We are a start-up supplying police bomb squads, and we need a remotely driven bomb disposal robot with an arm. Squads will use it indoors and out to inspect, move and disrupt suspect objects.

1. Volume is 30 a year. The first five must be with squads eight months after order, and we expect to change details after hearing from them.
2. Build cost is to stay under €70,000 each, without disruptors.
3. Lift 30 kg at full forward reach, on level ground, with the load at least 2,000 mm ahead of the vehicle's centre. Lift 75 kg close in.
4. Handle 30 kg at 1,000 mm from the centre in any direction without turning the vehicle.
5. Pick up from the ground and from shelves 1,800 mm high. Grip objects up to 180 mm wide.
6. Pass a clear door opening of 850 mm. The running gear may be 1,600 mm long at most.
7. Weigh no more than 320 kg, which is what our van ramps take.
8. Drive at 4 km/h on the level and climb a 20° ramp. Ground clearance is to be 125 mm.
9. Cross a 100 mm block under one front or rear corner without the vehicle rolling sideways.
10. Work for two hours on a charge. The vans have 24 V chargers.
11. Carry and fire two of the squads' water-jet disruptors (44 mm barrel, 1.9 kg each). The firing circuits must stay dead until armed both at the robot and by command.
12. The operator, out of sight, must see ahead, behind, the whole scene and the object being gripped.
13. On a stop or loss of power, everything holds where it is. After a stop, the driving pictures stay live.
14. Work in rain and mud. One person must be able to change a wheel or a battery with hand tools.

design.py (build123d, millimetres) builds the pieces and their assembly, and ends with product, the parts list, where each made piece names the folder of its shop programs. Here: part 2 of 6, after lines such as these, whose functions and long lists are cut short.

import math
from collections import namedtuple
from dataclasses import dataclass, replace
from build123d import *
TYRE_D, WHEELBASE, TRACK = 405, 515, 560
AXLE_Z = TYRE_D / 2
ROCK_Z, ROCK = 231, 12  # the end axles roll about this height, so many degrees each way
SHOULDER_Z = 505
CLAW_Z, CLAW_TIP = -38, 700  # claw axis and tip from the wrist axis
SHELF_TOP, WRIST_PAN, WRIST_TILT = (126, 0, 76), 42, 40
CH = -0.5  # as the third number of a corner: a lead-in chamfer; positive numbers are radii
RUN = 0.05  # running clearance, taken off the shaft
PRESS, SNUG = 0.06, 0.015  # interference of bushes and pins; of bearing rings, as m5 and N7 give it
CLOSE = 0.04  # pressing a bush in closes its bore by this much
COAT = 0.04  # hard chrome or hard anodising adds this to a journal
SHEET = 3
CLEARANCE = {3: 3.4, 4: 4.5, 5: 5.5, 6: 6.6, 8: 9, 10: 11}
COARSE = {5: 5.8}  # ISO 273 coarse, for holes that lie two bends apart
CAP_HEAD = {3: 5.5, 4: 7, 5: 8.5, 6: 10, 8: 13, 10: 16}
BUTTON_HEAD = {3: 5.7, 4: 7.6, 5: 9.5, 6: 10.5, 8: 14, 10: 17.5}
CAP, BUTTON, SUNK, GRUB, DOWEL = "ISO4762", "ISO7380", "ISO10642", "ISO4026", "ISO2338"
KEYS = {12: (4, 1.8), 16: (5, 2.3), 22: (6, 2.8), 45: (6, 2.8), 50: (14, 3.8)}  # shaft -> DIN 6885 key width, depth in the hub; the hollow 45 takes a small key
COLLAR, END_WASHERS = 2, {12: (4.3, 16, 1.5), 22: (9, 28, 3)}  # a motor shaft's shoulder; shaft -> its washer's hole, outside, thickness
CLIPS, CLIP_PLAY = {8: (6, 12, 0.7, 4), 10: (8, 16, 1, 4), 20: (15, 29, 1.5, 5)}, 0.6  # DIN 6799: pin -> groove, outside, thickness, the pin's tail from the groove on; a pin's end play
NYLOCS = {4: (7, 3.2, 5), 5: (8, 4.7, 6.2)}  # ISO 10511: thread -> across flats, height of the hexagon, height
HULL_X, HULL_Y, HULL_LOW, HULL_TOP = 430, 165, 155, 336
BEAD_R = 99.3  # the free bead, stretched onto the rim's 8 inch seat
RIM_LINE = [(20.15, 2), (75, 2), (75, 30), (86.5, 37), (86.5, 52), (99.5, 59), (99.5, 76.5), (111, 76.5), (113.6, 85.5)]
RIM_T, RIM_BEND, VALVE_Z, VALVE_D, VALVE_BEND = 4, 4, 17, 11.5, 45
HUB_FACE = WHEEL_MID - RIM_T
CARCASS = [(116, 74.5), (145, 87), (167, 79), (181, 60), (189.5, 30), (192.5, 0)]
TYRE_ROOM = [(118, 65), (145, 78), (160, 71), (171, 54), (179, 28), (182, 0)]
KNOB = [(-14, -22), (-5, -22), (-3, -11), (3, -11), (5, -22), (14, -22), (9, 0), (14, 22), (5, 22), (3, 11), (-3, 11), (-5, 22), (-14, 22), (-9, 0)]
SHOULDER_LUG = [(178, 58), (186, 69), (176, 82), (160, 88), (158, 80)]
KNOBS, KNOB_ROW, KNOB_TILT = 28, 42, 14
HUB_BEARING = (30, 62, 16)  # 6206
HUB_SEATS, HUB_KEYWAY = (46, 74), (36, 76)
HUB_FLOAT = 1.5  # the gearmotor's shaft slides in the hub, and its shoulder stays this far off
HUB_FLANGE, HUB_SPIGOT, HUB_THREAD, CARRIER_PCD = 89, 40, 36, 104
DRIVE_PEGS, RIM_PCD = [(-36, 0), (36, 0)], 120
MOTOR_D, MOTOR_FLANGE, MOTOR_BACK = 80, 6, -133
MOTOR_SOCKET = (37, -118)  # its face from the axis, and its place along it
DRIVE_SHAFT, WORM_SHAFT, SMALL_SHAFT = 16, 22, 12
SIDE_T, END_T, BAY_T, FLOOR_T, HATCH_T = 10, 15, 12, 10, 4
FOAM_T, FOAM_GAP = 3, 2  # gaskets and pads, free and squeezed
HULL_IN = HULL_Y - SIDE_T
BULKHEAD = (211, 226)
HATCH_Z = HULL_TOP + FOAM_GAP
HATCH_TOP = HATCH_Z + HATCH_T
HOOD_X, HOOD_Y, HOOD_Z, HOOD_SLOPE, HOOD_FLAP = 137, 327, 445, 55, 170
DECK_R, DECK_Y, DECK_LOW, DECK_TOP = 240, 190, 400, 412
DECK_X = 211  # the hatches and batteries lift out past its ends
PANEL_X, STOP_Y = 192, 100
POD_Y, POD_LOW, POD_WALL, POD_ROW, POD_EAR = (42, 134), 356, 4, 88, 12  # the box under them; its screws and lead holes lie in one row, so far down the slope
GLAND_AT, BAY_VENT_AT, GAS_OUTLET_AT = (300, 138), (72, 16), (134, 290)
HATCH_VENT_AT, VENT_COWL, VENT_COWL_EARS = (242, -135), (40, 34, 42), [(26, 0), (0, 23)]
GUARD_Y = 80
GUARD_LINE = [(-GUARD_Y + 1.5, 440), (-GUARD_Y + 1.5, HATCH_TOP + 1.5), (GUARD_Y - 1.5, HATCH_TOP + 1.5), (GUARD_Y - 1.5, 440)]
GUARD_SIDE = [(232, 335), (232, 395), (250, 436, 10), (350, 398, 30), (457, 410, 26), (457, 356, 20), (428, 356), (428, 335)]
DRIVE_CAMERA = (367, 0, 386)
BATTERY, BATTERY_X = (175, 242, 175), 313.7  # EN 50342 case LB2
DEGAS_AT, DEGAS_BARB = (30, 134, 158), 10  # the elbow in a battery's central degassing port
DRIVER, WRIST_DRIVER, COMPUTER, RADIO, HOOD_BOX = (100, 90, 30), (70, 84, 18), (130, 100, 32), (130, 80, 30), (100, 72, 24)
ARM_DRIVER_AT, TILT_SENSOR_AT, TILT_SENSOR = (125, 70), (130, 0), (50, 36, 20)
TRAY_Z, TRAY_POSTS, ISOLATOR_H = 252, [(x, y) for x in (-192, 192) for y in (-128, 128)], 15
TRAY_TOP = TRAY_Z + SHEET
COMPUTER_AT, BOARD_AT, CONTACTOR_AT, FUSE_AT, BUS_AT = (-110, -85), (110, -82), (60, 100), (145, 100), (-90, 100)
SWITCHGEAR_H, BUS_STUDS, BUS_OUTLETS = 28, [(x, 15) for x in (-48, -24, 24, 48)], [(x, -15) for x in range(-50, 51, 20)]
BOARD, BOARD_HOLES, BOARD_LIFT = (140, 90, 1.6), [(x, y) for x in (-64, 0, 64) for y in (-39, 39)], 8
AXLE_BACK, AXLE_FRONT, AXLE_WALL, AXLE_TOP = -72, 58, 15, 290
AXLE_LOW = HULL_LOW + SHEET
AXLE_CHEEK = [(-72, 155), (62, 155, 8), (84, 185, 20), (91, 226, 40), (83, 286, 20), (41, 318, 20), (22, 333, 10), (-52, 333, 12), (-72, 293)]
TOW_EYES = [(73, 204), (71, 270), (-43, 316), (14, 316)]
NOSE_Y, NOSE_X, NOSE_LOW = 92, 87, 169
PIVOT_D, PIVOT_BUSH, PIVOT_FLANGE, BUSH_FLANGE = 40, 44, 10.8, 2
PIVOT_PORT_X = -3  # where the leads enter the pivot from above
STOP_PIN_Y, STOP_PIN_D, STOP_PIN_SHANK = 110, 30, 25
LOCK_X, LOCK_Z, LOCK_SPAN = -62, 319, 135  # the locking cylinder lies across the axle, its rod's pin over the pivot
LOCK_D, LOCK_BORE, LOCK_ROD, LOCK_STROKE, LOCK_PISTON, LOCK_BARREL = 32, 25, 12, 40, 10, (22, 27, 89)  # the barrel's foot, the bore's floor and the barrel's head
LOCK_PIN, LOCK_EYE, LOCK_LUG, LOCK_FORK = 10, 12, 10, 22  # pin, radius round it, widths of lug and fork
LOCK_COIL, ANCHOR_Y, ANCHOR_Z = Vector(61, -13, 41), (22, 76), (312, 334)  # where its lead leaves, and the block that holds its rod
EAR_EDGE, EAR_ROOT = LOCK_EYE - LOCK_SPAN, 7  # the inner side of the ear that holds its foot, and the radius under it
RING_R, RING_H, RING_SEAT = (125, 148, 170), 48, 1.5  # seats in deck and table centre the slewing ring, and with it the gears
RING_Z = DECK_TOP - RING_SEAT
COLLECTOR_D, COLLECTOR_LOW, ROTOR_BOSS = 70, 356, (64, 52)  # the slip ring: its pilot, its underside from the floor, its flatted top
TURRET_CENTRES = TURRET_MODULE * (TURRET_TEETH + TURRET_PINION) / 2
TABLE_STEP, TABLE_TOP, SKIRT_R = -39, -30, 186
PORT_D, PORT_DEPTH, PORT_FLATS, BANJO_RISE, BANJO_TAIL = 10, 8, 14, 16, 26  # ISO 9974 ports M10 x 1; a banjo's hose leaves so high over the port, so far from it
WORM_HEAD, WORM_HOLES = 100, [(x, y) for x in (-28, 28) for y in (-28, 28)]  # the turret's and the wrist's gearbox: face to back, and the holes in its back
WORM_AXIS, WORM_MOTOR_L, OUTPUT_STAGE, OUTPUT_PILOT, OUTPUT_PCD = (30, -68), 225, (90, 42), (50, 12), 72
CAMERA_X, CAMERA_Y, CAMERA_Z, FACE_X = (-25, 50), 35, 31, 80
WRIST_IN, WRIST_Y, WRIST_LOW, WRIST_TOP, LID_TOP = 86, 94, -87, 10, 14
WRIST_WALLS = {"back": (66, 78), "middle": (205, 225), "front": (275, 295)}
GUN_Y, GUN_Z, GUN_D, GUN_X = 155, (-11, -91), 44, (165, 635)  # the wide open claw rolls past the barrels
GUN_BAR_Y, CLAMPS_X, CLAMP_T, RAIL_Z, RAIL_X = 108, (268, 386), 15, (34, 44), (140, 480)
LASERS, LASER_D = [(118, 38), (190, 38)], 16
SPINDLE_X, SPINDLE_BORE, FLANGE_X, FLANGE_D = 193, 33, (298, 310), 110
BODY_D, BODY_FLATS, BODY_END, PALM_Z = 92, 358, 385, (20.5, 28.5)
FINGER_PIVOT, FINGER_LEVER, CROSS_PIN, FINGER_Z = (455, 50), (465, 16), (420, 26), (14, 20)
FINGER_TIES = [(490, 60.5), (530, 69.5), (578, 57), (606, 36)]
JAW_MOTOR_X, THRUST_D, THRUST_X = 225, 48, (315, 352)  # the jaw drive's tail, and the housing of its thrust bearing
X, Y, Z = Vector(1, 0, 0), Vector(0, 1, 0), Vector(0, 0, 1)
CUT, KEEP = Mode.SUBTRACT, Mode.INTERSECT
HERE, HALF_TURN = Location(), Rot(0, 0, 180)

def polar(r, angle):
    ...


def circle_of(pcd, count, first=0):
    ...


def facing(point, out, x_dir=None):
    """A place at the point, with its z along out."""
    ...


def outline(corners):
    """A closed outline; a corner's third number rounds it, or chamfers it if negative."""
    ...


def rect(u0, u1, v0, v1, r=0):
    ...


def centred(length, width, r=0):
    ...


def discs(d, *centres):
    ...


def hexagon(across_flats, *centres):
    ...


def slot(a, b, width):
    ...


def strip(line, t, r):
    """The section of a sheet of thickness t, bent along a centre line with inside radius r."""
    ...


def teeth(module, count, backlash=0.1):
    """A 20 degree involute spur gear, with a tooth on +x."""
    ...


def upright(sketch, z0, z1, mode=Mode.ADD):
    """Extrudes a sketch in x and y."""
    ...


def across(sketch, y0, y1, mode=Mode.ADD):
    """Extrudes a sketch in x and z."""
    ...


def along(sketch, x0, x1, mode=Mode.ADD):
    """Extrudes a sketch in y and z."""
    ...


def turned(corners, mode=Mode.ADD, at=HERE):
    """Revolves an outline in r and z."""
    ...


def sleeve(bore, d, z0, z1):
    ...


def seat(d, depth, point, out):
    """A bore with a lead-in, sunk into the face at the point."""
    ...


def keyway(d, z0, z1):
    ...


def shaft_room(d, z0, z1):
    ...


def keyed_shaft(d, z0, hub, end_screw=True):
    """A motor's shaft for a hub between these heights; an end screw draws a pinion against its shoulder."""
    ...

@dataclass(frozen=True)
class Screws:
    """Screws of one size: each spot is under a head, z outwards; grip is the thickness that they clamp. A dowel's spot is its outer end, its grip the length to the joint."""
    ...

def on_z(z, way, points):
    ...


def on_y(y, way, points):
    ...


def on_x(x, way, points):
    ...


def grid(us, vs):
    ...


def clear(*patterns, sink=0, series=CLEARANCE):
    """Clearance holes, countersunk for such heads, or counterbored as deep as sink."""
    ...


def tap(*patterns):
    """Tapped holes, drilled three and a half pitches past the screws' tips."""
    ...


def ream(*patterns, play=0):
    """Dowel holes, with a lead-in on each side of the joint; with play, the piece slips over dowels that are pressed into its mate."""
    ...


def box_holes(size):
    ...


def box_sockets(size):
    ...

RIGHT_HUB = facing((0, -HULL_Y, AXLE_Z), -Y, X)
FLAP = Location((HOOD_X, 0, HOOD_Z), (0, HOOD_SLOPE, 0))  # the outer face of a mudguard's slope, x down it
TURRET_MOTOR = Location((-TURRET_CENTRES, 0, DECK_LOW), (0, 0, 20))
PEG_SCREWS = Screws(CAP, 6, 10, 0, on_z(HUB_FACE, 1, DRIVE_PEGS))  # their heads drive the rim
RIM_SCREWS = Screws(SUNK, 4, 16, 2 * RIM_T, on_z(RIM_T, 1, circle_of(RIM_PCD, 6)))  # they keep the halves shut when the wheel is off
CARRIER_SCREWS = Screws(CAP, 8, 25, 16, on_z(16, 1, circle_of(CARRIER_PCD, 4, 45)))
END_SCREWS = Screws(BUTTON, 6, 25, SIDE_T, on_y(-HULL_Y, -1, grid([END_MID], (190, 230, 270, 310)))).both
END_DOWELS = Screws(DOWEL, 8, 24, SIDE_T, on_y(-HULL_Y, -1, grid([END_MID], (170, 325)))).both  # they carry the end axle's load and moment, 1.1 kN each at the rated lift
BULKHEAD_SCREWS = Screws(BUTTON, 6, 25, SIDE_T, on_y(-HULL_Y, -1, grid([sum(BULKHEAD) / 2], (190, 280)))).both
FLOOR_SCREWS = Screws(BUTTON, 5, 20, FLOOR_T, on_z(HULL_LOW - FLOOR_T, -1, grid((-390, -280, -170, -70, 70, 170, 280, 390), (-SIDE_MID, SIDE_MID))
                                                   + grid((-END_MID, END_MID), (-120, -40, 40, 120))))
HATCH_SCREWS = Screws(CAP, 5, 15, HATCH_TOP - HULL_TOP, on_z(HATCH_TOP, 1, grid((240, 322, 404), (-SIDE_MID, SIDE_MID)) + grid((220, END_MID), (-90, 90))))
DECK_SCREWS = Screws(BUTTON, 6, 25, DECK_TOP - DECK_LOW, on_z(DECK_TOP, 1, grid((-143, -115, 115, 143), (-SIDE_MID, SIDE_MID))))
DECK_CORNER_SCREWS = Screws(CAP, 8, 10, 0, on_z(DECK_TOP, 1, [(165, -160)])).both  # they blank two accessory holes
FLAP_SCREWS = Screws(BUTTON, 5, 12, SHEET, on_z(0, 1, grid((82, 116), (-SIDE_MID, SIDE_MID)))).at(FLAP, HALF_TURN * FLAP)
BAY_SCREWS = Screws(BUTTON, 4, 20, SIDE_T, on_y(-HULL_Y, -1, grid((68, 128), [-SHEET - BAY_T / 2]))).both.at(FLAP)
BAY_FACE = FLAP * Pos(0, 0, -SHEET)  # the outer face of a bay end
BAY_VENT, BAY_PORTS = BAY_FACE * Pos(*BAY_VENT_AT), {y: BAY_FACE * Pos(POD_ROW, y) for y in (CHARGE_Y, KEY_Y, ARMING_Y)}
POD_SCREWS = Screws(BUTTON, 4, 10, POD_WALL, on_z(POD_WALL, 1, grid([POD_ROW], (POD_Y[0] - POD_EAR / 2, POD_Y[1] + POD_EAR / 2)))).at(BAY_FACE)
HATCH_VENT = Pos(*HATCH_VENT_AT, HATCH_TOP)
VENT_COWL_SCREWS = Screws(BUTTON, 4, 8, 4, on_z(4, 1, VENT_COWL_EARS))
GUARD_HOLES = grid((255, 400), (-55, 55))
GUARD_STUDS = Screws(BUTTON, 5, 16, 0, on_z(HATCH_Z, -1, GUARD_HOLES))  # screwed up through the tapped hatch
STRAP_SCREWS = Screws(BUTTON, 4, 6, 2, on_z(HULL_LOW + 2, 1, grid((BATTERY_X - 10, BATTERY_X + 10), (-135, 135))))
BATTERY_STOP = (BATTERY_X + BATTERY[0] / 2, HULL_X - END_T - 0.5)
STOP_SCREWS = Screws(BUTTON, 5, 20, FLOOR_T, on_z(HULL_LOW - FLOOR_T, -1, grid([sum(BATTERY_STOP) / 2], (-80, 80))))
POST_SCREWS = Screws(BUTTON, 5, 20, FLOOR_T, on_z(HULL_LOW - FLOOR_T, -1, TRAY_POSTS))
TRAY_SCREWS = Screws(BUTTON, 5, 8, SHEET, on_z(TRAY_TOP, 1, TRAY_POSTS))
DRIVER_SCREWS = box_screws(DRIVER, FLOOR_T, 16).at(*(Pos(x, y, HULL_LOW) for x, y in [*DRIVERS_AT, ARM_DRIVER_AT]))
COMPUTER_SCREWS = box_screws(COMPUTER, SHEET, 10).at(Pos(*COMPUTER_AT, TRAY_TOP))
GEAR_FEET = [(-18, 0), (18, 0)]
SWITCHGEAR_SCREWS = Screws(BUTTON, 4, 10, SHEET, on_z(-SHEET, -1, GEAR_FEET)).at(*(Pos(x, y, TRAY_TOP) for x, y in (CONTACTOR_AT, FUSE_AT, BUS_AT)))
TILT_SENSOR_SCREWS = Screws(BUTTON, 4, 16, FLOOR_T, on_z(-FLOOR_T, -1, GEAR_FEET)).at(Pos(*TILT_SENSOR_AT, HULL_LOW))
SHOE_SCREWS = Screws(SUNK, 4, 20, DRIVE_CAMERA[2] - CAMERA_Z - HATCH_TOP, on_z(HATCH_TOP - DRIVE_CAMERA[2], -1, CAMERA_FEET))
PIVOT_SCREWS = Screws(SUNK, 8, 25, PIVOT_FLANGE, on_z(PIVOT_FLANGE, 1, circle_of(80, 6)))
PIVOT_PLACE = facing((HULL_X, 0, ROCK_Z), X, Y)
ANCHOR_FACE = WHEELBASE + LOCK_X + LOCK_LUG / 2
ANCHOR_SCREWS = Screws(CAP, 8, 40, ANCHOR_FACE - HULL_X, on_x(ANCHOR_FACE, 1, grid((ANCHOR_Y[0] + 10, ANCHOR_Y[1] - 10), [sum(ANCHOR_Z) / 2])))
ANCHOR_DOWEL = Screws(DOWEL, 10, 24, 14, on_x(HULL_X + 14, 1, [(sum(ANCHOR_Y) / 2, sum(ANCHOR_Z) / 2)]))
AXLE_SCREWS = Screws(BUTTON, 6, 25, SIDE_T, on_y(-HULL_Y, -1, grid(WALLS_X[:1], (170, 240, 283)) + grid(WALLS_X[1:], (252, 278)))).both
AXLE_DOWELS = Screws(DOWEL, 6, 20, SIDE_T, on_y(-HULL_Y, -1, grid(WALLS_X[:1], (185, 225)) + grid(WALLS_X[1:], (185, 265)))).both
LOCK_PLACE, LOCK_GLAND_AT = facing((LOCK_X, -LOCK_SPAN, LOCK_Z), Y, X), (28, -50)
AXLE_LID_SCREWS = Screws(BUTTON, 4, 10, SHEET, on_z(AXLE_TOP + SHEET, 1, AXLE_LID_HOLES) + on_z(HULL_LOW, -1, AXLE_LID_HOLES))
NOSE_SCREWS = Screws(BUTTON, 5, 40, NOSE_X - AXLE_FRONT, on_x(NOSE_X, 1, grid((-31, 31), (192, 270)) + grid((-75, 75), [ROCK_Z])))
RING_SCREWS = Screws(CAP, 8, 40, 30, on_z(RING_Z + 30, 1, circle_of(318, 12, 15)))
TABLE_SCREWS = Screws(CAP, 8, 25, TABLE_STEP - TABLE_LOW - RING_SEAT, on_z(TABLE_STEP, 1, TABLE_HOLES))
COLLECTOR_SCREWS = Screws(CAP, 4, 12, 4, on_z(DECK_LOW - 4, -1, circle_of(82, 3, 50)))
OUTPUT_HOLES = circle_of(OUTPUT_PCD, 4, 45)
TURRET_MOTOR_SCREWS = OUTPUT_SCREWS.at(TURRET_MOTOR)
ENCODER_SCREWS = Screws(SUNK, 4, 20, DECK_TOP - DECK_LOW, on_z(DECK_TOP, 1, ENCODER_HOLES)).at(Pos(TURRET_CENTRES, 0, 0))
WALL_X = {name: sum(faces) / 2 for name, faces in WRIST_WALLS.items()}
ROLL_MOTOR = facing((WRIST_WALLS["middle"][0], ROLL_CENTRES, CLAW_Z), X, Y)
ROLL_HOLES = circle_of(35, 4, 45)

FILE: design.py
ROLL_MOTOR_SCREWS = Screws(CAP, 4, 20, 14, on_z(14, 1, ROLL_HOLES)).at(ROLL_MOTOR)
SLIP_ARM = -50
SLIP_SCREW = Screws(CAP, 4, 30, 20, on_x(WRIST_WALLS["middle"][0] - 20, -1, [(SLIP_ARM, CLAW_Z)]))
SHELF_SCREWS = Screws(SUNK, 5, 20, 8, on_z(SHELF_TOP[2], 1, grid([WALL_X["back"] + 1], (-32, 0, 32))))
GUN_BAR_SCREWS = Screws(CAP, 6, 16, 8, on_y(WRIST_Y + 8, 1, grid((237, 251), (-61, -41))))
CLAMP_BOLTS = Screws(CAP, 6, 85, GUN_Y + 28 - GUN_BAR_Y, on_y(GUN_Y + 28, 1, grid([0], (-58, -44))))
CLAMP_SCREWS = Screws(CAP, 6, 25, 12.5, on_y(GUN_Y + 12, 1, grid([0], (-124, 22))))
RAIL_SCREWS = Screws(SUNK, 5, 20, 10, on_z(RAIL_Z[1], 1, [(0, 117)]))
SIGHT_SCREWS = Screws(CAP, 5, 30, 20, on_x(RAIL_X[1] + 20, 1, grid((138, 152), [39])))
VISOR_SCREWS = Screws(BUTTON, 4, 8, SHEET, on_z(52 + SHEET, 1, grid([RAIL_X[1] + 10], (163, 175))))
LASER_GRUBS = Screws(GRUB, 4, 5, -1, [facing((RAIL_X[1] + 10, y, z - LASER_D / 2 - 5), -Z) for y, z in LASERS])
FLANGE_SCREWS = Screws(CAP, 6, 16, 5.5, on_x(FLANGE_X[1] - 5.5, -1, circle_of(63, 6, 30)))  # round a spigot
FLANGE_RIM_SCREWS = Screws(CAP, 3, 6, 0, on_z(FLANGE_X[1], 1, circle_of(99, 12, 15)))  # they blank the holes for a tool's collar
JAW_MOTOR_HOLES = circle_of(40, 4, 45)
JAW_MOTOR_SCREWS = Screws(CAP, 4, 40, BODY_END - THRUST_X[1], on_x(BODY_END, 1, JAW_MOTOR_HOLES))
PALM_HOLES = grid((366, 378), (-29, 29))
PALM_SCREWS = Screws(BUTTON, 6, 16, 8, on_z(PALM_Z[1], 1, PALM_HOLES) + on_z(-PALM_Z[1], -1, PALM_HOLES))
TIP_HOLES = [(628, 14), (645, 11)]
FINGER_SCREWS = Screws(BUTTON, 5, 16, 6, on_z(FINGER_Z[1], 1, FINGER_TIES[:2] + TIP_HOLES) + on_z(-FINGER_Z[1], -1, FINGER_TIES + TIP_HOLES))
HOOK_SCREWS = replace(FINGER_SCREWS, spots=on_z(FINGER_Z[1], 1, FINGER_TIES[2:]))
HOOK_PLACE = facing((*FINGER_TIES[2], FINGER_Z[1]), Z, Vector(FINGER_TIES[3]) - Vector(FINGER_TIES[2]))


# ================================================================ Standard parts
def make_screw(s):
    r, tip = s.d / 2, (s.d / 2, -s.length, -0.1 * s.d)
    head = {CAP: [(r, 0), (CAP_HEAD[s.d] / 2, 0), (CAP_HEAD[s.d] / 2, s.d, -0.1 * s.d), (0, s.d)],
            BUTTON: [(r, 0), (BUTTON_HEAD[s.d] / 2, 0), (BUTTON_HEAD[s.d] / 2, 0.17 * s.d), (0.42 * s.d, 0.55 * s.d), (0, 0.55 * s.d)],
            SUNK: [(r, -0.62 * s.d), (1.12 * s.d, 0), (0, 0)],
            GRUB: [(r, 0), (0, 0)]}[s.standard]
    with BuildPart() as screw:
        turned([(0, -s.length), tip, *head])
        upright(hexagon({CAP: 0.8, GRUB: 0.5}.get(s.standard, 0.62) * s.d), head[-1][1] - 0.4 * s.d, head[-1][1], CUT)
    return screw.part


def make_race(size, outer):
    bore, d, width = size
    with BuildPart() as race:
        sleeve(*(((bore + d) / 2 + RUN, d) if outer else (bore, (bore + d) / 2)), 0, width)
    return race.part


def make_locknut(thread, d, width):
    """DIN 981, its bearing face at z = 0."""
    with BuildPart() as nut:
        turned([(thread / 2, 0), (thread / 2 + 4, 0), (d / 2, -2), (d / 2, -width), (thread / 2, -width)])
        with PolarLocations(d / 2, 4):
            Box(4, 5, 3 * width, mode=CUT)
    return nut.part


def make_key(d, height, length):
    """DIN 6885 A, as it lies in a shaft along z."""
    width, depth = KEYS[d]
    with BuildPart() as key:
        along(slot((0, (width - length) / 2), (0, (length - width) / 2), width), d / 2 + depth - 0.3 - height, d / 2 + depth - 0.3)
    return key.part


def make_clip(pin):
    groove, d, t, _ = CLIPS[pin]
    with BuildPart() as clip:
        upright(discs(d), 0, t)
        upright(discs(groove), 0, t, CUT)
        upright(rect(0, d, -0.43 * groove, 0.43 * groove), 0, t, CUT)
    return clip.part


def make_end_washer(shaft):
    hole, d, t = END_WASHERS[shaft]
    with BuildPart() as washer:
        upright(discs(d), 0, t)
        upright(discs(hole), 0, t, CUT)
    return washer.part


def make_thin_nut(d, flats, height):
    with BuildPart() as nut:
        upright(hexagon(flats), 0, height)
        upright(discs(d), 0, height, CUT)
    return nut.part


def make_nyloc(d):
    flats, low, height = NYLOCS[d]
    with BuildPart() as nut:
        upright(hexagon(flats), 0, low)
        turned([(0, low), (0.47 * flats, low), (0.47 * flats, height, CH), (0, height)])
        upright(discs(d), 0, height, CUT)
    return nut.part


def make_dowel(s):
    """m6, which is tight in a reamed hole."""
    r, lead = (s.d + SNUG) / 2, -0.1 * s.d
    with BuildPart() as dowel:
        turned([(0, 0), (r, 0, lead), (r, s.length, lead), (0, s.length)])
    return dowel.part


def make_shoulder_screw(s):
    """Its shoulder is as long as the grip."""
    r, shoulder = s.d / 2, (s.d + 1) / 2
    with BuildPart() as screw:
        turned([(0, -s.length), (r, -s.length, CH), (r, -s.grip), (shoulder, -s.grip), (shoulder, 0), (s.d, 0), (s.d, 4.5, CH), (0, 4.5)])
        upright(hexagon(3), 2, 4.5, CUT)
    return screw.part


def make_gland(thread, bore):
    with BuildPart() as gland:
        turned([(bore / 2, -8), (thread / 2, -8), (thread / 2, 5.5), (thread / 2 + 2.5, 5.5), (thread / 2 + 2.5, thread + 9, 4), (bore / 2, thread + 9)])
        upright(hexagon(thread + 3), 0, 3.5)
        upright(discs(bore), 0, 3.5, CUT)
    return gland.part


def make_grommet(hole, panel, bore):
    """It lies in a panel whose face is z = 0."""
    r, lip = hole / 2, 1.5
    with BuildPart() as grommet:
        turned([(bore / 2, lip, 1), (r + lip, lip, 1), (r + lip, 0), (r, 0), (r, -panel), (r + 0.7, -panel), (r - 0.5, -panel - 2), (bore / 2, -panel - 2, 1)])
    return grommet.part


def make_o_ring(bore, cord):
    with BuildPart() as ring:
        Torus((bore + cord) / 2, cord / 2)
    return ring.part


def make_banjo():
    """A hollow bolt, a spacer and the hose's swaged eye between bonded seals; the hose leaves along x."""
    r, neck, eye = PORT_D / 2, PORT_FLATS / 2, (BANJO_RISE - 6, BANJO_RISE + 6)
    with BuildPart() as banjo:
        turned([(0, -PORT_DEPTH), (r, -PORT_DEPTH, CH), (r, 0), (neck, 0), (neck, eye[0]), (neck + 0.5, eye[0]), (neck + 0.5, eye[1]), (0, eye[1])])
        upright(hexagon(PORT_FLATS), eye[1], eye[1] + 6)
        turned([(0, 0), (3, 0), (3, 10), (4.5, 10, CH), (4.5, BANJO_TAIL, CH), (0, BANJO_TAIL)], at=facing((0, 0, BANJO_RISE), X))
        upright(discs(4.5), -PORT_DEPTH, BANJO_RISE + 3, CUT)
        along(discs(3, (0, BANJO_RISE)), 0, BANJO_TAIL, CUT)
    return banjo.part


def make_port_plug():
    r = PORT_D / 2
    with BuildPart() as plug:
        turned([(0, -PORT_DEPTH), (r, -PORT_DEPTH, CH), (r, 0), (PORT_FLATS / 2, 0), (PORT_FLATS / 2, 3, CH), (0, 3)])
        upright(hexagon(5), -2, 3, CUT)
    return plug.part


def make_box(size):
    """A finned case with eight sockets, and four tapped holes in its base."""
    length, width, height = size
    with BuildPart() as box:
        upright(centred(length, width, 4), 0, height)
        with Locations((0, 0, height)), GridLocations(0, 9, 1, int(width / 9) - 2):
            Box(length - 24, 5, 8, mode=CUT)
        with Locations(*((x, y, height + 2) for x, y in box_sockets(size))):
            Box(10, 15, 6)
        upright(discs(4, *box_holes(size)), 0, 10, CUT)
    return box.part


def make_pin(d, grip, play=RUN):
    """A headed pin for an E-clip, its head on z = 0."""
    groove, _, t, tail = CLIPS[d]
    r, edge = (d - play) / 2, -grip - CLIP_PLAY
    with BuildPart() as pin:
        turned([(0, 3), (d / 2 + 3.5, 3, -1), (d / 2 + 3.5, 0), (r, 0), (r, edge), (groove / 2, edge), (groove / 2, edge - t - 0.05), (r, edge - t - 0.05), (r, edge - tail, -0.8), (0, edge - tail)])
    return pin.part


def make_tie(d, length, thread, depth):
    """A round bar, tapped at both ends."""
    with BuildPart() as tie:
        turned([(0, -length / 2), (d / 2, -length / 2, CH), (d / 2, length / 2, CH), (0, length / 2)])
        upright(discs(thread), length / 2 - depth, length / 2, CUT)
        upright(discs(thread), -length / 2, depth - length / 2, CUT)
    return tie.part


def make_bush(bore, d, length, flange_d):
    """A self-lubricating flanged bush to ISO 3547, the flange's underside on z = 0."""
    r, inside, end = (d + PRESS) / 2, (bore + CLOSE) / 2, BUSH_FLANGE - length
    with BuildPart() as bush:
        turned([(inside, BUSH_FLANGE, CH), (flange_d / 2, BUSH_FLANGE), (flange_d / 2, 0), (r, 0), (r, end, CH), (inside, end, CH)])
    return bush.part


def make_pinion(module, count, bore, z0, z1):
    with BuildPart() as pinion:
        upright(teeth(module, count), z0, z1)
        seat(bore, z1 - z0, (0, 0, z0), -Z)
        keyway(bore, z0, z1)
    return pinion.part


# ================================================================ Wheels
def make_tyre():
    """16 x 7 - 8, with three staggered rows of X-shaped knobs and lugs on the shoulders."""
    whole = lambda half: half + [(r, -z) for r, z in half[-2::-1]]
    with BuildPart() as tyre:
        with BuildSketch(Plane.XZ):
            with BuildLine():
                Spline(*whole(CARCASS))
                Spline(*whole(TYRE_ROOM))
                for s in (-1, 1):
                    Polyline(*((r, s * z) for r, z in (CARCASS[0], (BEAD_R + 5, 74.5), (BEAD_R, 69.5), (BEAD_R, 62), TYRE_ROOM[0])))
            make_face()
        revolve(axis=Axis.Z)
        knob = extrude(Plane.YZ * outline(KNOB), 13.5, dir=-X, mode=Mode.PRIVATE)
        lug = extrude(Plane.XZ * outline(SHOULDER_LUG), 10, both=True, mode=Mode.PRIVATE)
        row = [Pos(AXLE_Z, 0, 0) * knob, lug, Rot(180, 0, 0) * lug]
        row += [Rot(0, 0, 180 / KNOBS) * Location((AXLE_Z - 6, 0, s * KNOB_ROW), (0, -s * KNOB_TILT, 0)) * knob for s in (-1, 1)]
        add([Rot(0, 0, k * 360 / KNOBS) * block for k in range(KNOBS) for block in row])
    return tyre.part


VALVE = Rot(0, 0, 45) * facing((RIM_LINE[1][0] + RIM_T / 2, 0, VALVE_Z), -X, Z)


def rim_half(outer):
    """One spun half of a split rim, its mating face on z = 0."""
    with BuildPart() as rim:
        revolve(Plane.XZ * strip(RIM_LINE, RIM_T, RIM_BEND), Axis.Z)
        upright(discs(CAP_HEAD[PEG_SCREWS.d] + 0.2, *DRIVE_PEGS), 0, RIM_T, CUT)
        clear(RIM_SCREWS.at(Pos(0, 0, 0 if outer else RIM_T)))
        if outer:
            with Locations(VALVE):
                Cylinder(VALVE_D / 2, 3 * RIM_T, mode=CUT)
    return rim.part


def make_inner_rim():
    return rim_half(False)


def make_outer_rim():
    return rim_half(True)


def make_valve():
    """Its stem is bent outwards, so that an air chuck passes over the hub cap."""
    knee = Location((0, 0, 12), (0, VALVE_BEND, 0))
    with BuildPart() as valve:
        turned([(0, -3), (7.5, -3), (7.5, 0), (VALVE_D / 2, 0), (VALVE_D / 2, 6), (4, 9), (4, 15, 2), (0, 15)])
        turned([(0, 0), (3, 0), (3, 11), (4.5, 11), (4.5, 23, 1.5), (0, 23)], at=knee)
    return valve.part


def make_hub_cap():
    """The wheel's centre nut, M36 x 1.5."""
    with BuildPart() as cap:
        turned([(HUB_THREAD / 2, 0), (28, 0, CH), (28, 30, 16), (0, 30), (0, 20), (HUB_THREAD / 2, 20)])
        upright(hexagon(17), 30, 38)
    return cap.part


def make_hub_shaft():
    """m5 bearing seats, an M30 x 1.5 thread for the locknut, and a keyed bore in which the gearmotor's greased shaft floats."""
    r, face, spigot, nut = (HUB_BEARING[0] + SNUG) / 2, HUB_FACE, (HUB_SPIGOT - RUN) / 2, HUB_THREAD / 2
    shoulder = HUB_SEATS[1] + HUB_BEARING[2]
    with BuildPart() as shaft:
        turned([(DRIVE_SHAFT / 2, HUB_KEYWAY[0], CH), (15, HUB_KEYWAY[0], -1), (15, 45.5), (13.8, 45.5), (13.8, 48.5), (r, 48.5), (r, shoulder), (20, shoulder, CH),
                (20, face - 11), (HUB_FLANGE / 2, face - 11, CH), (HUB_FLANGE / 2, face, CH), (spigot, face), (spigot, face + 7.5, CH), (nut - 1.2, face + 7.5),
                (nut - 1.2, face + 10.5), (nut, face + 10.5), (nut, face + 24, -1), (12, face + 24, CH), (12, HUB_KEYWAY[1]), (DRIVE_SHAFT / 2, HUB_KEYWAY[1])])
        keyway(DRIVE_SHAFT, *HUB_KEYWAY)
        tap(PEG_SCREWS)
    return shaft.part


def make_hub_carrier():
    """Two N7 bearing seats either side of a shoulder, and a pilot bore for the gearbox."""
    r, inner, outer = (HUB_BEARING[1] - SNUG) / 2, HUB_SEATS[0] + HUB_BEARING[2], HUB_SEATS[1]
    with BuildPart() as carrier:
        turned([(MOTOR_D / 2, MOTOR_FLANGE, CH), (62, MOTOR_FLANGE, CH), (62, 16, CH), (44.5, 16), (44.5, 40), (39, 50), (39, 98, -1), (r, 98, CH), (r, outer), (27.5, outer),
                (27.5, inner), (r, inner), (r, 34, CH), (MOTOR_D / 2, 34)])
        clear(CARRIER_SCREWS)
    return carrier.part


def make_hub_spacer():
    with BuildPart() as spacer:
        sleeve(HUB_BEARING[0] + 0.2, 38, 0, HUB_SEATS[1] - HUB_SEATS[0] - HUB_BEARING[2])
    return spacer.part


def make_hub_seal():
    """Its rubber coat is 0.3 over the bore."""
    with BuildPart() as seal:
        turned([(20, 1), (22, 1), (23, 5), (28, 5), (28, 0), (31.15, 0), (31.15, 7), (20, 7)])
    return seal.part


def make_wheel_motor():
    """Brake, brushless motor and planetary gearbox, with a flange round its middle and a keyed socket on its tail."""
    r = (MOTOR_D - RUN) / 2
    with BuildPart() as motor:
        turned([(0, MOTOR_BACK), (33, MOTOR_BACK, 3), (33, -103), (38.5, -103, -1), (38.5, -30), (r, -30), (r, 0), (62, 0), (62, MOTOR_FLANGE), (r, MOTOR_FLANGE), (r, 32, -1),
                (0, 32)])
        across(rect(-12, 12, MOTOR_SOCKET[1] - 8, MOTOR_SOCKET[1] + 8, 3), 0, MOTOR_SOCKET[0])
        shaft_room(DRIVE_SHAFT, 5, 32)
        clear(CARRIER_SCREWS)
    return motor.part


def make_wheel_motor_shaft():
    with BuildPart() as shaft:
        keyed_shaft(DRIVE_SHAFT, 5, (HUB_KEYWAY[0] - HUB_FLOAT, HUB_KEYWAY[1]), end_screw=False)
    return shaft.part


# ================================================================ Hull
def under_flap(z):
    """Where a mudguard's slope has its inner face, at that height."""
    slope = math.radians(HOOD_SLOPE)
    return HOOD_X + (HOOD_Z - z) / math.tan(slope) - SHEET / math.sin(slope)


def make_hull_side():
    half = [(HULL_X, HULL_LOW), (HULL_X, HULL_TOP), (under_flap(HULL_TOP), HULL_TOP), (under_flap(DECK_LOW), DECK_LOW)]
    with BuildPart() as side:
        across(outline(half + [(-x, z) for x, z in half[::-1]]), -HULL_Y, -HULL_IN)
        seat(MOTOR_D, SIDE_T, RIGHT_HUB.position, -Y)
        clear(*(screws.at(HERE, HALF_TURN) for screws in (END_SCREWS, BULKHEAD_SCREWS, BAY_SCREWS)))
        tap(CARRIER_SCREWS.at(RIGHT_HUB), FLOOR_SCREWS, HATCH_SCREWS.at(HERE, HALF_TURN), DECK_SCREWS, FLAP_SCREWS)
        ream(END_DOWELS.at(HERE, HALF_TURN))
    return side.part


def make_hull_end():
    with BuildPart() as end:
        along(rect(-HULL_IN, HULL_IN, HULL_LOW, HULL_TOP), HULL_X - END_T, HULL_X)
        seat(PIVOT_D, END_T, PIVOT_PLACE.position, X)
        for y in (-STOP_PIN_Y, STOP_PIN_Y):
            seat(STOP_PIN_SHANK, END_T, (HULL_X, y, ROCK_Z), X)
        along(discs(12, GAS_OUTLET_AT), HULL_X - END_T, HULL_X, CUT)
        tap(END_SCREWS, FLOOR_SCREWS, HATCH_SCREWS, PIVOT_SCREWS.at(PIVOT_PLACE), ANCHOR_SCREWS)
        ream(END_DOWELS, ANCHOR_DOWEL)
    return end.part


def make_bulkhead():
    """With the battery lifted out, a hand reaches fuses, plugs and drivers through its window."""
    with BuildPart() as bulkhead:
        along(rect(-HULL_IN, HULL_IN, HULL_LOW, HULL_TOP), *BULKHEAD)
        along(outline([(-130, 168, 8), (130, 168, 8), (130, 205), (145, 212, 4), (145, 258, 4), (130, 265), (130, 320, 8), (-130, 320, 8), (-130, 265), (-145, 258, 4),
                       (-145, 212, 4), (-130, 205)]), *BULKHEAD, CUT)
        tap(BULKHEAD_SCREWS, HATCH_SCREWS)
    return bulkhead.part


BAY_LOW, BAY_RUN = HULL_TOP - 14, BAY_T / math.sin(math.radians(HOOD_SLOPE))
BAY_SECTION = [(under_flap(DECK_LOW), DECK_LOW), (BULKHEAD[0], HULL_TOP - (BULKHEAD[0] - under_flap(HULL_TOP)) * math.tan(math.radians(HOOD_SLOPE))), (BULKHEAD[0], BAY_LOW),
               (under_flap(BAY_LOW) - BAY_RUN, BAY_LOW), (under_flap(DECK_LOW) - BAY_RUN, DECK_LOW)]


def make_bay_end():
    """A bevelled plate under the mudguards' slope: bedded against deck, sides and bulkhead, it shuts the electronics bay."""
    with BuildPart() as end:
        across(outline(BAY_SECTION), -HULL_IN, HULL_IN)
        with Locations(BAY_VENT):
            Cylinder(6, 3 * BAY_T, mode=CUT)
        for port in BAY_PORTS.values():
            turned([(0, 0), (7.5, 0), (6.5, -1), (6.5, 1 - BAY_T), (7.5, -BAY_T), (0, -BAY_T)], CUT, port)
        tap(BAY_SCREWS, POD_SCREWS)
    return end.part


def make_switch_pod():
    """Bedded against the deck's overhang and the bay end, it takes the backs and leads of button, keys and socket into the sealed bay."""
    (y0, y1), front, r = POD_Y, DECK_X - 2, DECK_R - 2
    with BuildPart() as pod:
        across(outline([(under_flap(DECK_LOW), DECK_LOW), (front, DECK_LOW), (front, POD_LOW, POD_WALL), (under_flap(POD_LOW), POD_LOW)]), y0, y1)
        upright(discs(2 * r), POD_LOW, DECK_LOW, KEEP)
        extrude(Plane(BAY_FACE) * rect(POD_ROW - 8, POD_ROW + 8, y0 - POD_EAR, y1 + POD_EAR, 4), POD_WALL)
        upright(rect(0, front - POD_WALL, y0 + POD_WALL, y1 - POD_WALL, 3) & discs(2 * (r - POD_WALL)), POD_LOW + POD_WALL, DECK_LOW, CUT)
        clear(POD_SCREWS)
    return pod.part

def make_floor():
    """A steel skid plate, which ties the hull's ends to its sides and keeps the centre of gravity low."""
    with BuildPart() as floor:
        upright(centred(2 * HULL_X, 2 * HULL_Y + 4, 3), HULL_LOW - FLOOR_T, HULL_LOW)
        for s in (-1, 1):
            upright(rect(-45, 45, s * (HULL_Y - 1), s * (HULL_Y + 9), 2), HULL_LOW - FLOOR_T, HULL_LOW, CUT)  # clears the middle motors' flanges
        clear(FLOOR_SCREWS, POST_SCREWS, DRIVER_SCREWS, TILT_SENSOR_SCREWS, STOP_SCREWS.at(HERE, HALF_TURN))
        tap(STRAP_SCREWS.at(HERE, HALF_TURN))
    return floor.part


def hatch_outline():
    return rect(DECK_X + 1.5, HULL_X + 2, -HULL_Y - 3, HULL_Y + 3, 3)


def make_hatch():
    with BuildPart() as hatch:
        upright(hatch_outline(), HATCH_Z, HATCH_TOP)
        upright(discs(12, GLAND_AT, HATCH_VENT_AT), HATCH_Z, HATCH_TOP, CUT)
        tap(GUARD_STUDS, VENT_COWL_SCREWS.at(HATCH_VENT))
        clear(replace(HATCH_SCREWS, d=6))
    return hatch.part


def make_hatch_gasket():
    with BuildPart() as gasket:
        upright(hatch_outline(), HULL_TOP, HULL_TOP + FOAM_T)
        upright(rect(BULKHEAD[1] + 1, HULL_X - END_T - 1, 2 - HULL_IN, HULL_IN - 2, 3), HULL_TOP, HULL_TOP + FOAM_T, CUT)
        clear(replace(HATCH_SCREWS, d=6))
    return gasket.part


def make_vent():
    with BuildPart() as vent:
        turned([(0, -10), (6, -10), (6, 2), (8, 2), (8, 6, 2), (0, 6)])
        upright(hexagon(17), 0, 2.5)
    return vent.part


def make_gas_outlet():
    """A battery's degassing hose goes on its barb; its cap is a sintered flame arrester."""
    tip = -END_T - DEGAS_BARB
    with BuildPart() as outlet:
        add(make_vent())
        turned([(0, tip), (3.3, tip, CH), (3.3, -END_T), (5, -END_T), (5, 0), (0, 0)])
        upright(discs(4.5), tip, 3, CUT)
    return outlet.part


def make_vent_cowl():
    """Open to the rear, it keeps the tyre's mud off the hatch's vent."""
    (length, width, height), wall, fall = VENT_COWL, SHEET, 10
    with BuildPart() as cowl:
        across(outline([(-length / 2, 0), (length / 2, 0), (length / 2, height - fall, wall), (-length / 2, height, 1)]), -width / 2, width / 2)
        for ear in VENT_COWL_EARS:
            upright(slot((0, 0), ear, 12), 0, VENT_COWL_SCREWS.grip)
        across(outline([(-length / 2, 0), (length / 2 - wall, 0), (length / 2 - wall, height - fall - wall), (-length / 2, height - wall)]), wall - width / 2, width / 2 - wall, CUT)
        clear(VENT_COWL_SCREWS)
    return cowl.part


MUDGUARD_END = (FLAP * Pos(HOOD_FLAP, 0, -SHEET / 2)).position
MUDGUARD_KNEE = HOOD_X - SHEET / 2 * math.tan(math.radians(HOOD_SLOPE / 2))
MUDGUARD_LINE = [(-MUDGUARD_END.X, MUDGUARD_END.Z), (-MUDGUARD_KNEE, HOOD_Z - SHEET / 2), (MUDGUARD_KNEE, HOOD_Z - SHEET / 2), (MUDGUARD_END.X, MUDGUARD_END.Z)]


def make_mudguard():
    """The left half of the hood: it roofs the middle wheel, and its slopes cover the ends of the electronics bay."""
    round_deck = [(-10, -1), (58, -1), (58, 186), (36, 186), (36, 104), (8, 134), (-10, 134)]
    lower_edge = [(129, -1), (129, 169, 2), (HOOD_FLAP, 169, 6), (118, HOOD_Y), (118, HOOD_Y + 1), (HOOD_FLAP + 1, HOOD_Y + 1), (HOOD_FLAP + 1, -1)]
    with BuildPart() as guard:
        across(strip(MUDGUARD_LINE, SHEET, 6), 0.5, HOOD_Y)
        upright(discs(2 * SKIRT_R + 4), HOOD_Z - SHEET - 0.5, HOOD_Z, CUT)
        upright(rect(-HOOD_X, HOOD_X, 0, 134), HOOD_Z - 10, HOOD_Z, CUT)
        for flap in (Plane(FLAP), Plane(Rot(0, 0, 180) * FLAP * Location((0, 0, -SHEET), (180, 0, 0)))):
            for cut in (round_deck, lower_edge):
                extrude(flap * outline(cut), 8, both=True, mode=CUT)
        extrude(Plane(FLAP) * rect(40, POD_ROW + 23, -10, POD_Y[1] + POD_EAR + 2, 4), 8, both=True, mode=CUT)  # round the switch pod and the vent
        clear(FLAP_SCREWS, series=COARSE)
    return guard.part


def ring_seat(inner, outer, z, out):
    """A shallow groove whose outer wall centres a race of the slewing ring."""
    r = outer + RUN / 2
    turned([(inner - 2, 0), (r - CH, 0), (r, CH), (r, -RING_SEAT), (inner - 2, -RING_SEAT)], CUT, facing((0, 0, z), out))


def make_deck():
    with BuildPart() as deck:
        upright(discs(2 * DECK_R), DECK_LOW, DECK_TOP)
        upright(centred(2 * DECK_X, 2 * DECK_Y), DECK_LOW, DECK_TOP, KEEP)
        seat(COLLECTOR_D, 12, (0, 0, DECK_LOW), -Z)
        seat(*OUTPUT_PILOT, TURRET_MOTOR.position, -Z)
        ring_seat(*RING_R[1:], DECK_TOP, Z)
        seat(36, 12, (TURRET_CENTRES, 0, DECK_LOW), -Z)
        upright(discs(16, (PANEL_X, STOP_Y), *((-PANEL_X, -y) for y in BAY_PORTS)), DECK_LOW, DECK_TOP, CUT)
        clear(DECK_SCREWS, TURRET_MOTOR_SCREWS, ENCODER_SCREWS)
        tap(RING_SCREWS, COLLECTOR_SCREWS, DECK_CORNER_SCREWS)
    return deck.part


def make_camera_guard():
    with BuildPart() as guard:
        along(strip(GUARD_LINE, SHEET, 4), 220, 470)
        across(outline(GUARD_SIDE), -GUARD_Y, GUARD_Y, KEEP)
        across(outline([(252, 362, 4), (252, 392, 4), (261, 411, 4), (345, 380, 4), (345, 362, 4)]), -GUARD_Y, GUARD_Y, CUT)
        upright(discs(CLEARANCE[5], *GUARD_HOLES), HATCH_TOP, HATCH_TOP + SHEET, CUT)
        clear(SHOE_SCREWS.at(Pos(DRIVE_CAMERA)))
    return guard.part


def make_camera_shoe():
    with BuildPart() as shoe:
        upright(rect(CAMERA_X[0], CAMERA_X[1] - 2, -25, 25, 4), HATCH_TOP + SHEET - DRIVE_CAMERA[2], -CAMERA_Z)
        clear(SHOE_SCREWS)
    return shoe.part


BATTERY_POSTS = grid([-62], (-92, 92))


def make_battery():
    """Its lid gathers the gas of all six cells to one port, whose elbow takes a hose."""
    (length, width, height), (x, y, z) = BATTERY, DEGAS_AT
    with BuildPart() as battery:
        upright(centred(length, width, 5), 0, height)
        for s in (-1, 1):
            upright(rect(-length, -35, s * 60, s * width), height - 28, height, CUT)
        upright(discs(18, *BATTERY_POSTS), height - 28, height - 8)
        across(discs(9, (x, z)), 0, y + 4.5)
        along(discs(6.6, (y, z)), x, x + DEGAS_BARB)
    return battery.part


STRAP_Y, STRAP_Z = BATTERY[1] / 2 + FOAM_GAP, HULL_LOW + BATTERY[2] + FOAM_GAP  # its inside
STRAP_PADS = [facing((BATTERY_X, 0, STRAP_Z), -Z, X)] + [facing((BATTERY_X, s * STRAP_Y, STRAP_Z - 85), Y * -s, X) for s in (-1, 1)]
STRAP_HALF = [(STRAP_Y + 1, STRAP_Z + 1), (STRAP_Y + 1, HULL_LOW + 1), (146, HULL_LOW + 1)]
STRAP_LINE = [(-y, z) for y, z in STRAP_HALF[::-1]] + STRAP_HALF


def make_battery_strap():
    with BuildPart() as strap:
        along(strip(STRAP_LINE, 2, 2), BATTERY_X - 20, BATTERY_X + 20)
        clear(STRAP_SCREWS)
    return strap.part


def make_strap_pad():
    with BuildPart() as pad:
        upright(centred(38, 150, 3), 0, FOAM_T)
    return pad.part


def make_battery_stop():
    with BuildPart() as stop:
        upright(rect(*BATTERY_STOP, -100, 100, 2), HULL_LOW, HULL_LOW + 20)
        tap(STOP_SCREWS)
    return stop.part


def make_tray():
    with BuildPart() as tray:
        upright(centred(408, 284, 6), TRAY_Z, TRAY_TOP)
        for s in (-1, 1):
            upright(rect(s * 50, s * 185, -18, 52, 10), TRAY_Z, TRAY_TOP, CUT)
        upright(discs(3, *((BOARD_AT[0] + x, BOARD_AT[1] + y) for x, y in BOARD_HOLES)), TRAY_Z, TRAY_TOP, CUT)
        clear(TRAY_SCREWS, COMPUTER_SCREWS, SWITCHGEAR_SCREWS)
    return tray.part


def make_tray_post():
    return make_tie(16, TRAY_Z - ISOLATOR_H - HULL_LOW, 5, 14)


def make_isolator():
    with BuildPart() as isolator:
        turned([(0, -10), (2.5, -10), (2.5, 0), (8, 0), (8, ISOLATOR_H), (2.5, ISOLATOR_H), (2.5, 7), (0, 7)])
    return isolator.part


def make_standoff(d, flats, length):
    with BuildPart() as standoff:
        upright(hexagon(flats), 0, length)
        upright(discs(d), -d - 2, 0)
        upright(discs(d), length - 2 * d - 0.5, length, CUT)
    return standoff.part


def make_power_board():
    with BuildPart() as board:
        upright(centred(*BOARD[:2]), 0, BOARD[2])
        upright(discs(3.2, *BOARD_HOLES), 0, BOARD[2], CUT)
    return board.part


def make_switchgear(size, studs, outlets=()):
    """Contactor, fuse holder or bus block: a base with two tapped feet, and terminal studs and two-pole outlets on top."""
    with BuildPart() as unit:
        upright(centred(*size, 6), 0, SWITCHGEAR_H)
        upright(hexagon(10, *studs), SWITCHGEAR_H, SWITCHGEAR_H + 12)
        for x, y in outlets:
            upright(rect(x - 8, x + 8, y - 6, y + 6), SWITCHGEAR_H, SWITCHGEAR_H + 12)
        upright(discs(4, *GEAR_FEET), 0, 10, CUT)
    return unit.part


def make_tilt_sensor():
    with BuildPart() as sensor:
        upright(centred(*TILT_SENSOR[:2], 4), 0, TILT_SENSOR[2])
        upright(discs(12), TILT_SENSOR[2], DRIVER[2] + 5)
        upright(discs(4, *GEAR_FEET), 0, 10, CUT)
    return sensor.part


def make_stop_button():
    with BuildPart() as button:
        turned([(0, -18), (8, -18), (8, 0), (14, 0), (14, 7, 2), (8, 9), (8, 19), (13, 20), (13, 28, 3), (0, 28)])
    return button.part


def make_key_switch():
    with BuildPart() as switch:
        turned([(0, -18), (8, -18), (8, 0), (13, 0), (13, 8, 2), (0, 8)])
        across(rect(-9, 9, 6, 24, 4), -1.5, 1.5)
    return switch.part


# ================================================================ End axles
PIVOT_END = WHEELBASE - HULL_X + AXLE_FRONT + BUSH_FLANGE + 0.5  # the shoulder that sets the axle's end play


def make_axle_pivot():
    """A hollow pin on a flange, with an M30 x 1.5 end; the motors' leads pass through it."""
    r = (PIVOT_D - RUN - COAT) / 2
    with BuildPart() as pivot:
        turned([(12, -8, -2), (r, -8, CH), (r, 0), (51, 0, CH), (51, PIVOT_FLANGE, CH), (r, PIVOT_FLANGE), (r, PIVOT_END, -1), (13.8, PIVOT_END), (13.8, PIVOT_END + 3), (15, PIVOT_END + 3),
                (15, PIVOT_END + 14, -1), (0, PIVOT_END + 14), (0, 100), (12, 100)])
        across(discs(22, (0, WHEELBASE - HULL_X + PIVOT_PORT_X)), 0, r + 1, CUT)
        clear(PIVOT_SCREWS)
    return pivot.part


def make_axle_bush():
    return make_bush(PIVOT_D, PIVOT_BUSH, 14, 52)


def make_thrust_washer():
    with BuildPart() as washer:
        sleeve(30.2, 58, 0, 4)
    return washer.part


def make_stop_pin():
    shank = (STOP_PIN_SHANK + PRESS) / 2
    with BuildPart() as pin:
        turned([(0, -END_T), (shank, -END_T, CH), (shank, 0), (STOP_PIN_D / 2, 0), (STOP_PIN_D / 2, 22, -1), (0, 22)])
    return pin.part


def make_lock_anchor():
    """Dowelled and screwed to the hull's end, it holds the locking cylinder's rod over the pivot."""
    (y0, y1), (z0, z1), r, lug = ANCHOR_Y, ANCHOR_Z, LOCK_EYE, ANCHOR_FACE - LOCK_LUG
    with BuildPart() as anchor:
        along(outline([(-r, LOCK_Z - r, r - 0.1), (r, LOCK_Z - r, 10), (y0, z0, 10), (y1, z0, 3), (y1, z1, 3), (y0, z1, 10), (r, LOCK_Z + r, 10), (-r, LOCK_Z + r, r - 0.1)]),
              HULL_X, ANCHOR_FACE)
        along(rect(-r, y0 - 3, LOCK_Z - r, z1), HULL_X, lug, CUT)
        seat(LOCK_PIN, LOCK_LUG, (ANCHOR_FACE, 0, LOCK_Z), X)
        clear(ANCHOR_SCREWS)
        ream(ANCHOR_DOWEL)
    return anchor.part


def lock_fork(way):
    """A fork round the pin on the x axis, its root that way along z."""
    r, root = LOCK_EYE, way * LOCK_BARREL[0]
    along(outline([(-r, -way * r, r - 0.1), (r, -way * r, r - 0.1), (r, root), (-r, root)]), -LOCK_FORK / 2, LOCK_FORK / 2)
    along(centred(2 * r, 2 * r + 6), -LOCK_LUG / 2 - 0.7, LOCK_LUG / 2 + 0.7, CUT)  # wider than the axle's end play
    along(discs(LOCK_PIN), -LOCK_FORK / 2, LOCK_FORK / 2, CUT)


def make_axle_lock():
    """A closed cylinder: two seat valves shut its oil in at any stroke, and one solenoid opens both, loaded or not, to the sprung reservoir beside it."""
    foot, floor, head = LOCK_BARREL
    with BuildPart() as lock:
        lock_fork(1)
        turned([(0, foot), (LOCK_D / 2, foot, -1), (LOCK_D / 2, head, -1), (0, head)])
        along(rect(-14, 14, floor - 1, head - 3, 3), 0, 46)
        along(discs(26, (0, LOCK_COIL.Z), (0, LOCK_COIL.Z + 30)), 46, LOCK_COIL.X + 15)
        upright(discs(LOCK_BORE), floor, floor + LOCK_STROKE + LOCK_PISTON, CUT)
        upright(discs(LOCK_ROD + 2 * RUN), floor, head, CUT)
    return lock.part


def make_lock_rod():
    """With its piston, and the fork whose pin is the origin."""
    tail = LOCK_BARREL[1] + LOCK_STROKE / 2 - LOCK_SPAN
    with BuildPart() as rod:
        lock_fork(-1)
        upright(discs(LOCK_ROD), tail, -LOCK_BARREL[0])
        upright(discs(LOCK_BORE - 2 * RUN), tail, tail + LOCK_PISTON)
    return rod.part


def make_lock_pin():
    return make_pin(LOCK_PIN, LOCK_FORK)


def make_axle_back():
    """The stop pins run in two blind arcs, whose ends stop the axle; an ear on top carries the locking cylinder."""
    swing, r = ROCK - math.degrees(0.5 / STOP_PIN_Y), LOCK_EYE
    ear = [(EAR_EDGE, AXLE_TOP, EAR_ROOT), (EAR_EDGE, LOCK_Z + r, r), (-LOCK_SPAN - r, LOCK_Z + r, r), (-HULL_IN, AXLE_TOP + SHEET)]
    with BuildPart() as wall:
        along(outline([(-HULL_IN, AXLE_LOW), (HULL_IN, AXLE_LOW), (HULL_IN, AXLE_TOP), *ear]), AXLE_BACK, AXLE_BACK + AXLE_WALL)
        along(rect(-HULL_IN, 0, LOCK_Z - r - 3, LOCK_Z + r), AXLE_BACK, LOCK_X - LOCK_LUG / 2, CUT)
        seat(LOCK_PIN, LOCK_LUG, (LOCK_X + LOCK_LUG / 2, -LOCK_SPAN, LOCK_Z), X)
        seat(PIVOT_BUSH, AXLE_WALL, (AXLE_BACK, 0, ROCK_Z), -X)
        with BuildSketch(Plane.YZ.offset(AXLE_BACK)):
            for mid in (0, 180):
                SlotArc(Edge.make_three_point_arc(*(Vector(0, ROCK_Z) + Vector(polar(STOP_PIN_Y, mid + k * swing)) for k in (-1, 0, 1))), STOP_PIN_D + 1)
        extrude(amount=11, mode=CUT)
        tap(AXLE_SCREWS, AXLE_LID_SCREWS)
        ream(AXLE_DOWELS)
    return wall.part


def make_axle_front():
    with BuildPart() as wall:
        along(rect(-HULL_IN, HULL_IN, AXLE_LOW, AXLE_TOP), AXLE_FRONT - AXLE_WALL, AXLE_FRONT)
        seat(PIVOT_BUSH, AXLE_WALL, (AXLE_FRONT, 0, ROCK_Z), X)
        tap(AXLE_SCREWS, AXLE_LID_SCREWS, replace(NOSE_SCREWS, length=45))
        ream(AXLE_DOWELS)
    return wall.part


def make_axle_cheek():
    with BuildPart() as cheek:
        across(outline(AXLE_CHEEK), -HULL_Y, -HULL_IN)
        across(discs(13, *TOW_EYES), -HULL_Y, -HULL_IN, CUT)
        seat(MOTOR_D, SIDE_T, RIGHT_HUB.position, -Y)
        seat(MOTOR_D, SIDE_T, (0, -HULL_IN, AXLE_Z), Y)
        clear(AXLE_SCREWS)
        ream(AXLE_DOWELS)
        tap(CARRIER_SCREWS.at(RIGHT_HUB))
    return cheek.part


def axle_sheet():
    return rect(AXLE_BACK, AXLE_FRONT, 0.3 - HULL_IN, HULL_IN - 0.3, 1)


def make_axle_lid():
    with BuildPart() as lid:
        upright(axle_sheet(), AXLE_TOP, AXLE_TOP + SHEET)
        upright(rect(2 * AXLE_BACK, AXLE_BACK + AXLE_WALL + 0.3, -HULL_Y, EAR_EDGE + EAR_ROOT, 0.3), AXLE_TOP, AXLE_TOP + SHEET, CUT)
        upright(discs(12.2, LOCK_GLAND_AT), AXLE_TOP, AXLE_TOP + SHEET, CUT)
        clear(AXLE_LID_SCREWS)
    return lid.part


def make_axle_floor():
    with BuildPart() as floor:
        upright(axle_sheet(), HULL_LOW, AXLE_LOW)
        clear(AXLE_LID_SCREWS)
    return floor.part


def make_axle_nose():
    """A bumper that covers the pivot's locknut."""
    with BuildPart() as nose:
        along(rect(-NOSE_Y, NOSE_Y, NOSE_LOW, AXLE_TOP + SHEET, 4), AXLE_FRONT, NOSE_X)
        chamfer(nose.faces().sort_by(Axis.X)[-1].edges(), 2)
        along(discs(80, (0, ROCK_Z)), AXLE_FRONT, NOSE_X - 5, CUT)
        for y, z in grid((-63, 63), (ROCK_Z - 33, ROCK_Z + 33)):
            along(rect(y - 22, y + 22, z - 22, z + 22, 9), AXLE_FRONT, NOSE_X - 5, CUT)
        clear(NOSE_SCREWS)
    return nose.part


# ================================================================ Turret
def make_slewing_outer():
    with BuildPart() as ring:
        sleeve(2 * RING_R[1] + RUN, 2 * RING_R[2], 0, RING_H - 7)
        clear(RING_SCREWS.at(Pos(0, 0, -RING_Z)), sink=11)
    return ring.part


def make_slewing_inner():
    with BuildPart() as ring:
        sleeve(2 * RING_R[0], 2 * RING_R[1], 7, RING_H)
        tap(TABLE_SCREWS.at(Pos(0, 0, SHOULDER_Z - RING_Z)))
    return ring.part


def make_worm_motor():
    """Brake, motor, small planetary stage and worm, then a 7:1 planetary output stage on taper roller bearings, so that the worm bears 22 Nm only."""
    (d, length), (pilot, nose) = OUTPUT_STAGE, OUTPUT_PILOT
    with BuildPart() as motor:
        upright(rect(-38, 38, -38, 62, 8), -WORM_HEAD, -length)
        turned([(0, -length), (d / 2, -length), (d / 2, 0, CH), ((pilot - RUN) / 2, 0), ((pilot - RUN) / 2, nose, CH), (0, nose)])
        turned([(0, 37), (20, 37), (20, 78), (29, 78), (29, 188, 2), (26, 188), (26, WORM_MOTOR_L, 4), (0, WORM_MOTOR_L)], at=facing((0, *WORM_AXIS), X))
        shaft_room(WORM_SHAFT, -30, nose)
        upright(discs(8, *OUTPUT_HOLES), -17, 0, CUT)
        upright(discs(6, *WORM_HOLES), -WORM_HEAD, 17 - WORM_HEAD, CUT)
    return motor.part


def make_worm_motor_shaft(hub):
    with BuildPart() as shaft:
        keyed_shaft(WORM_SHAFT, -30, hub)
    return shaft.part
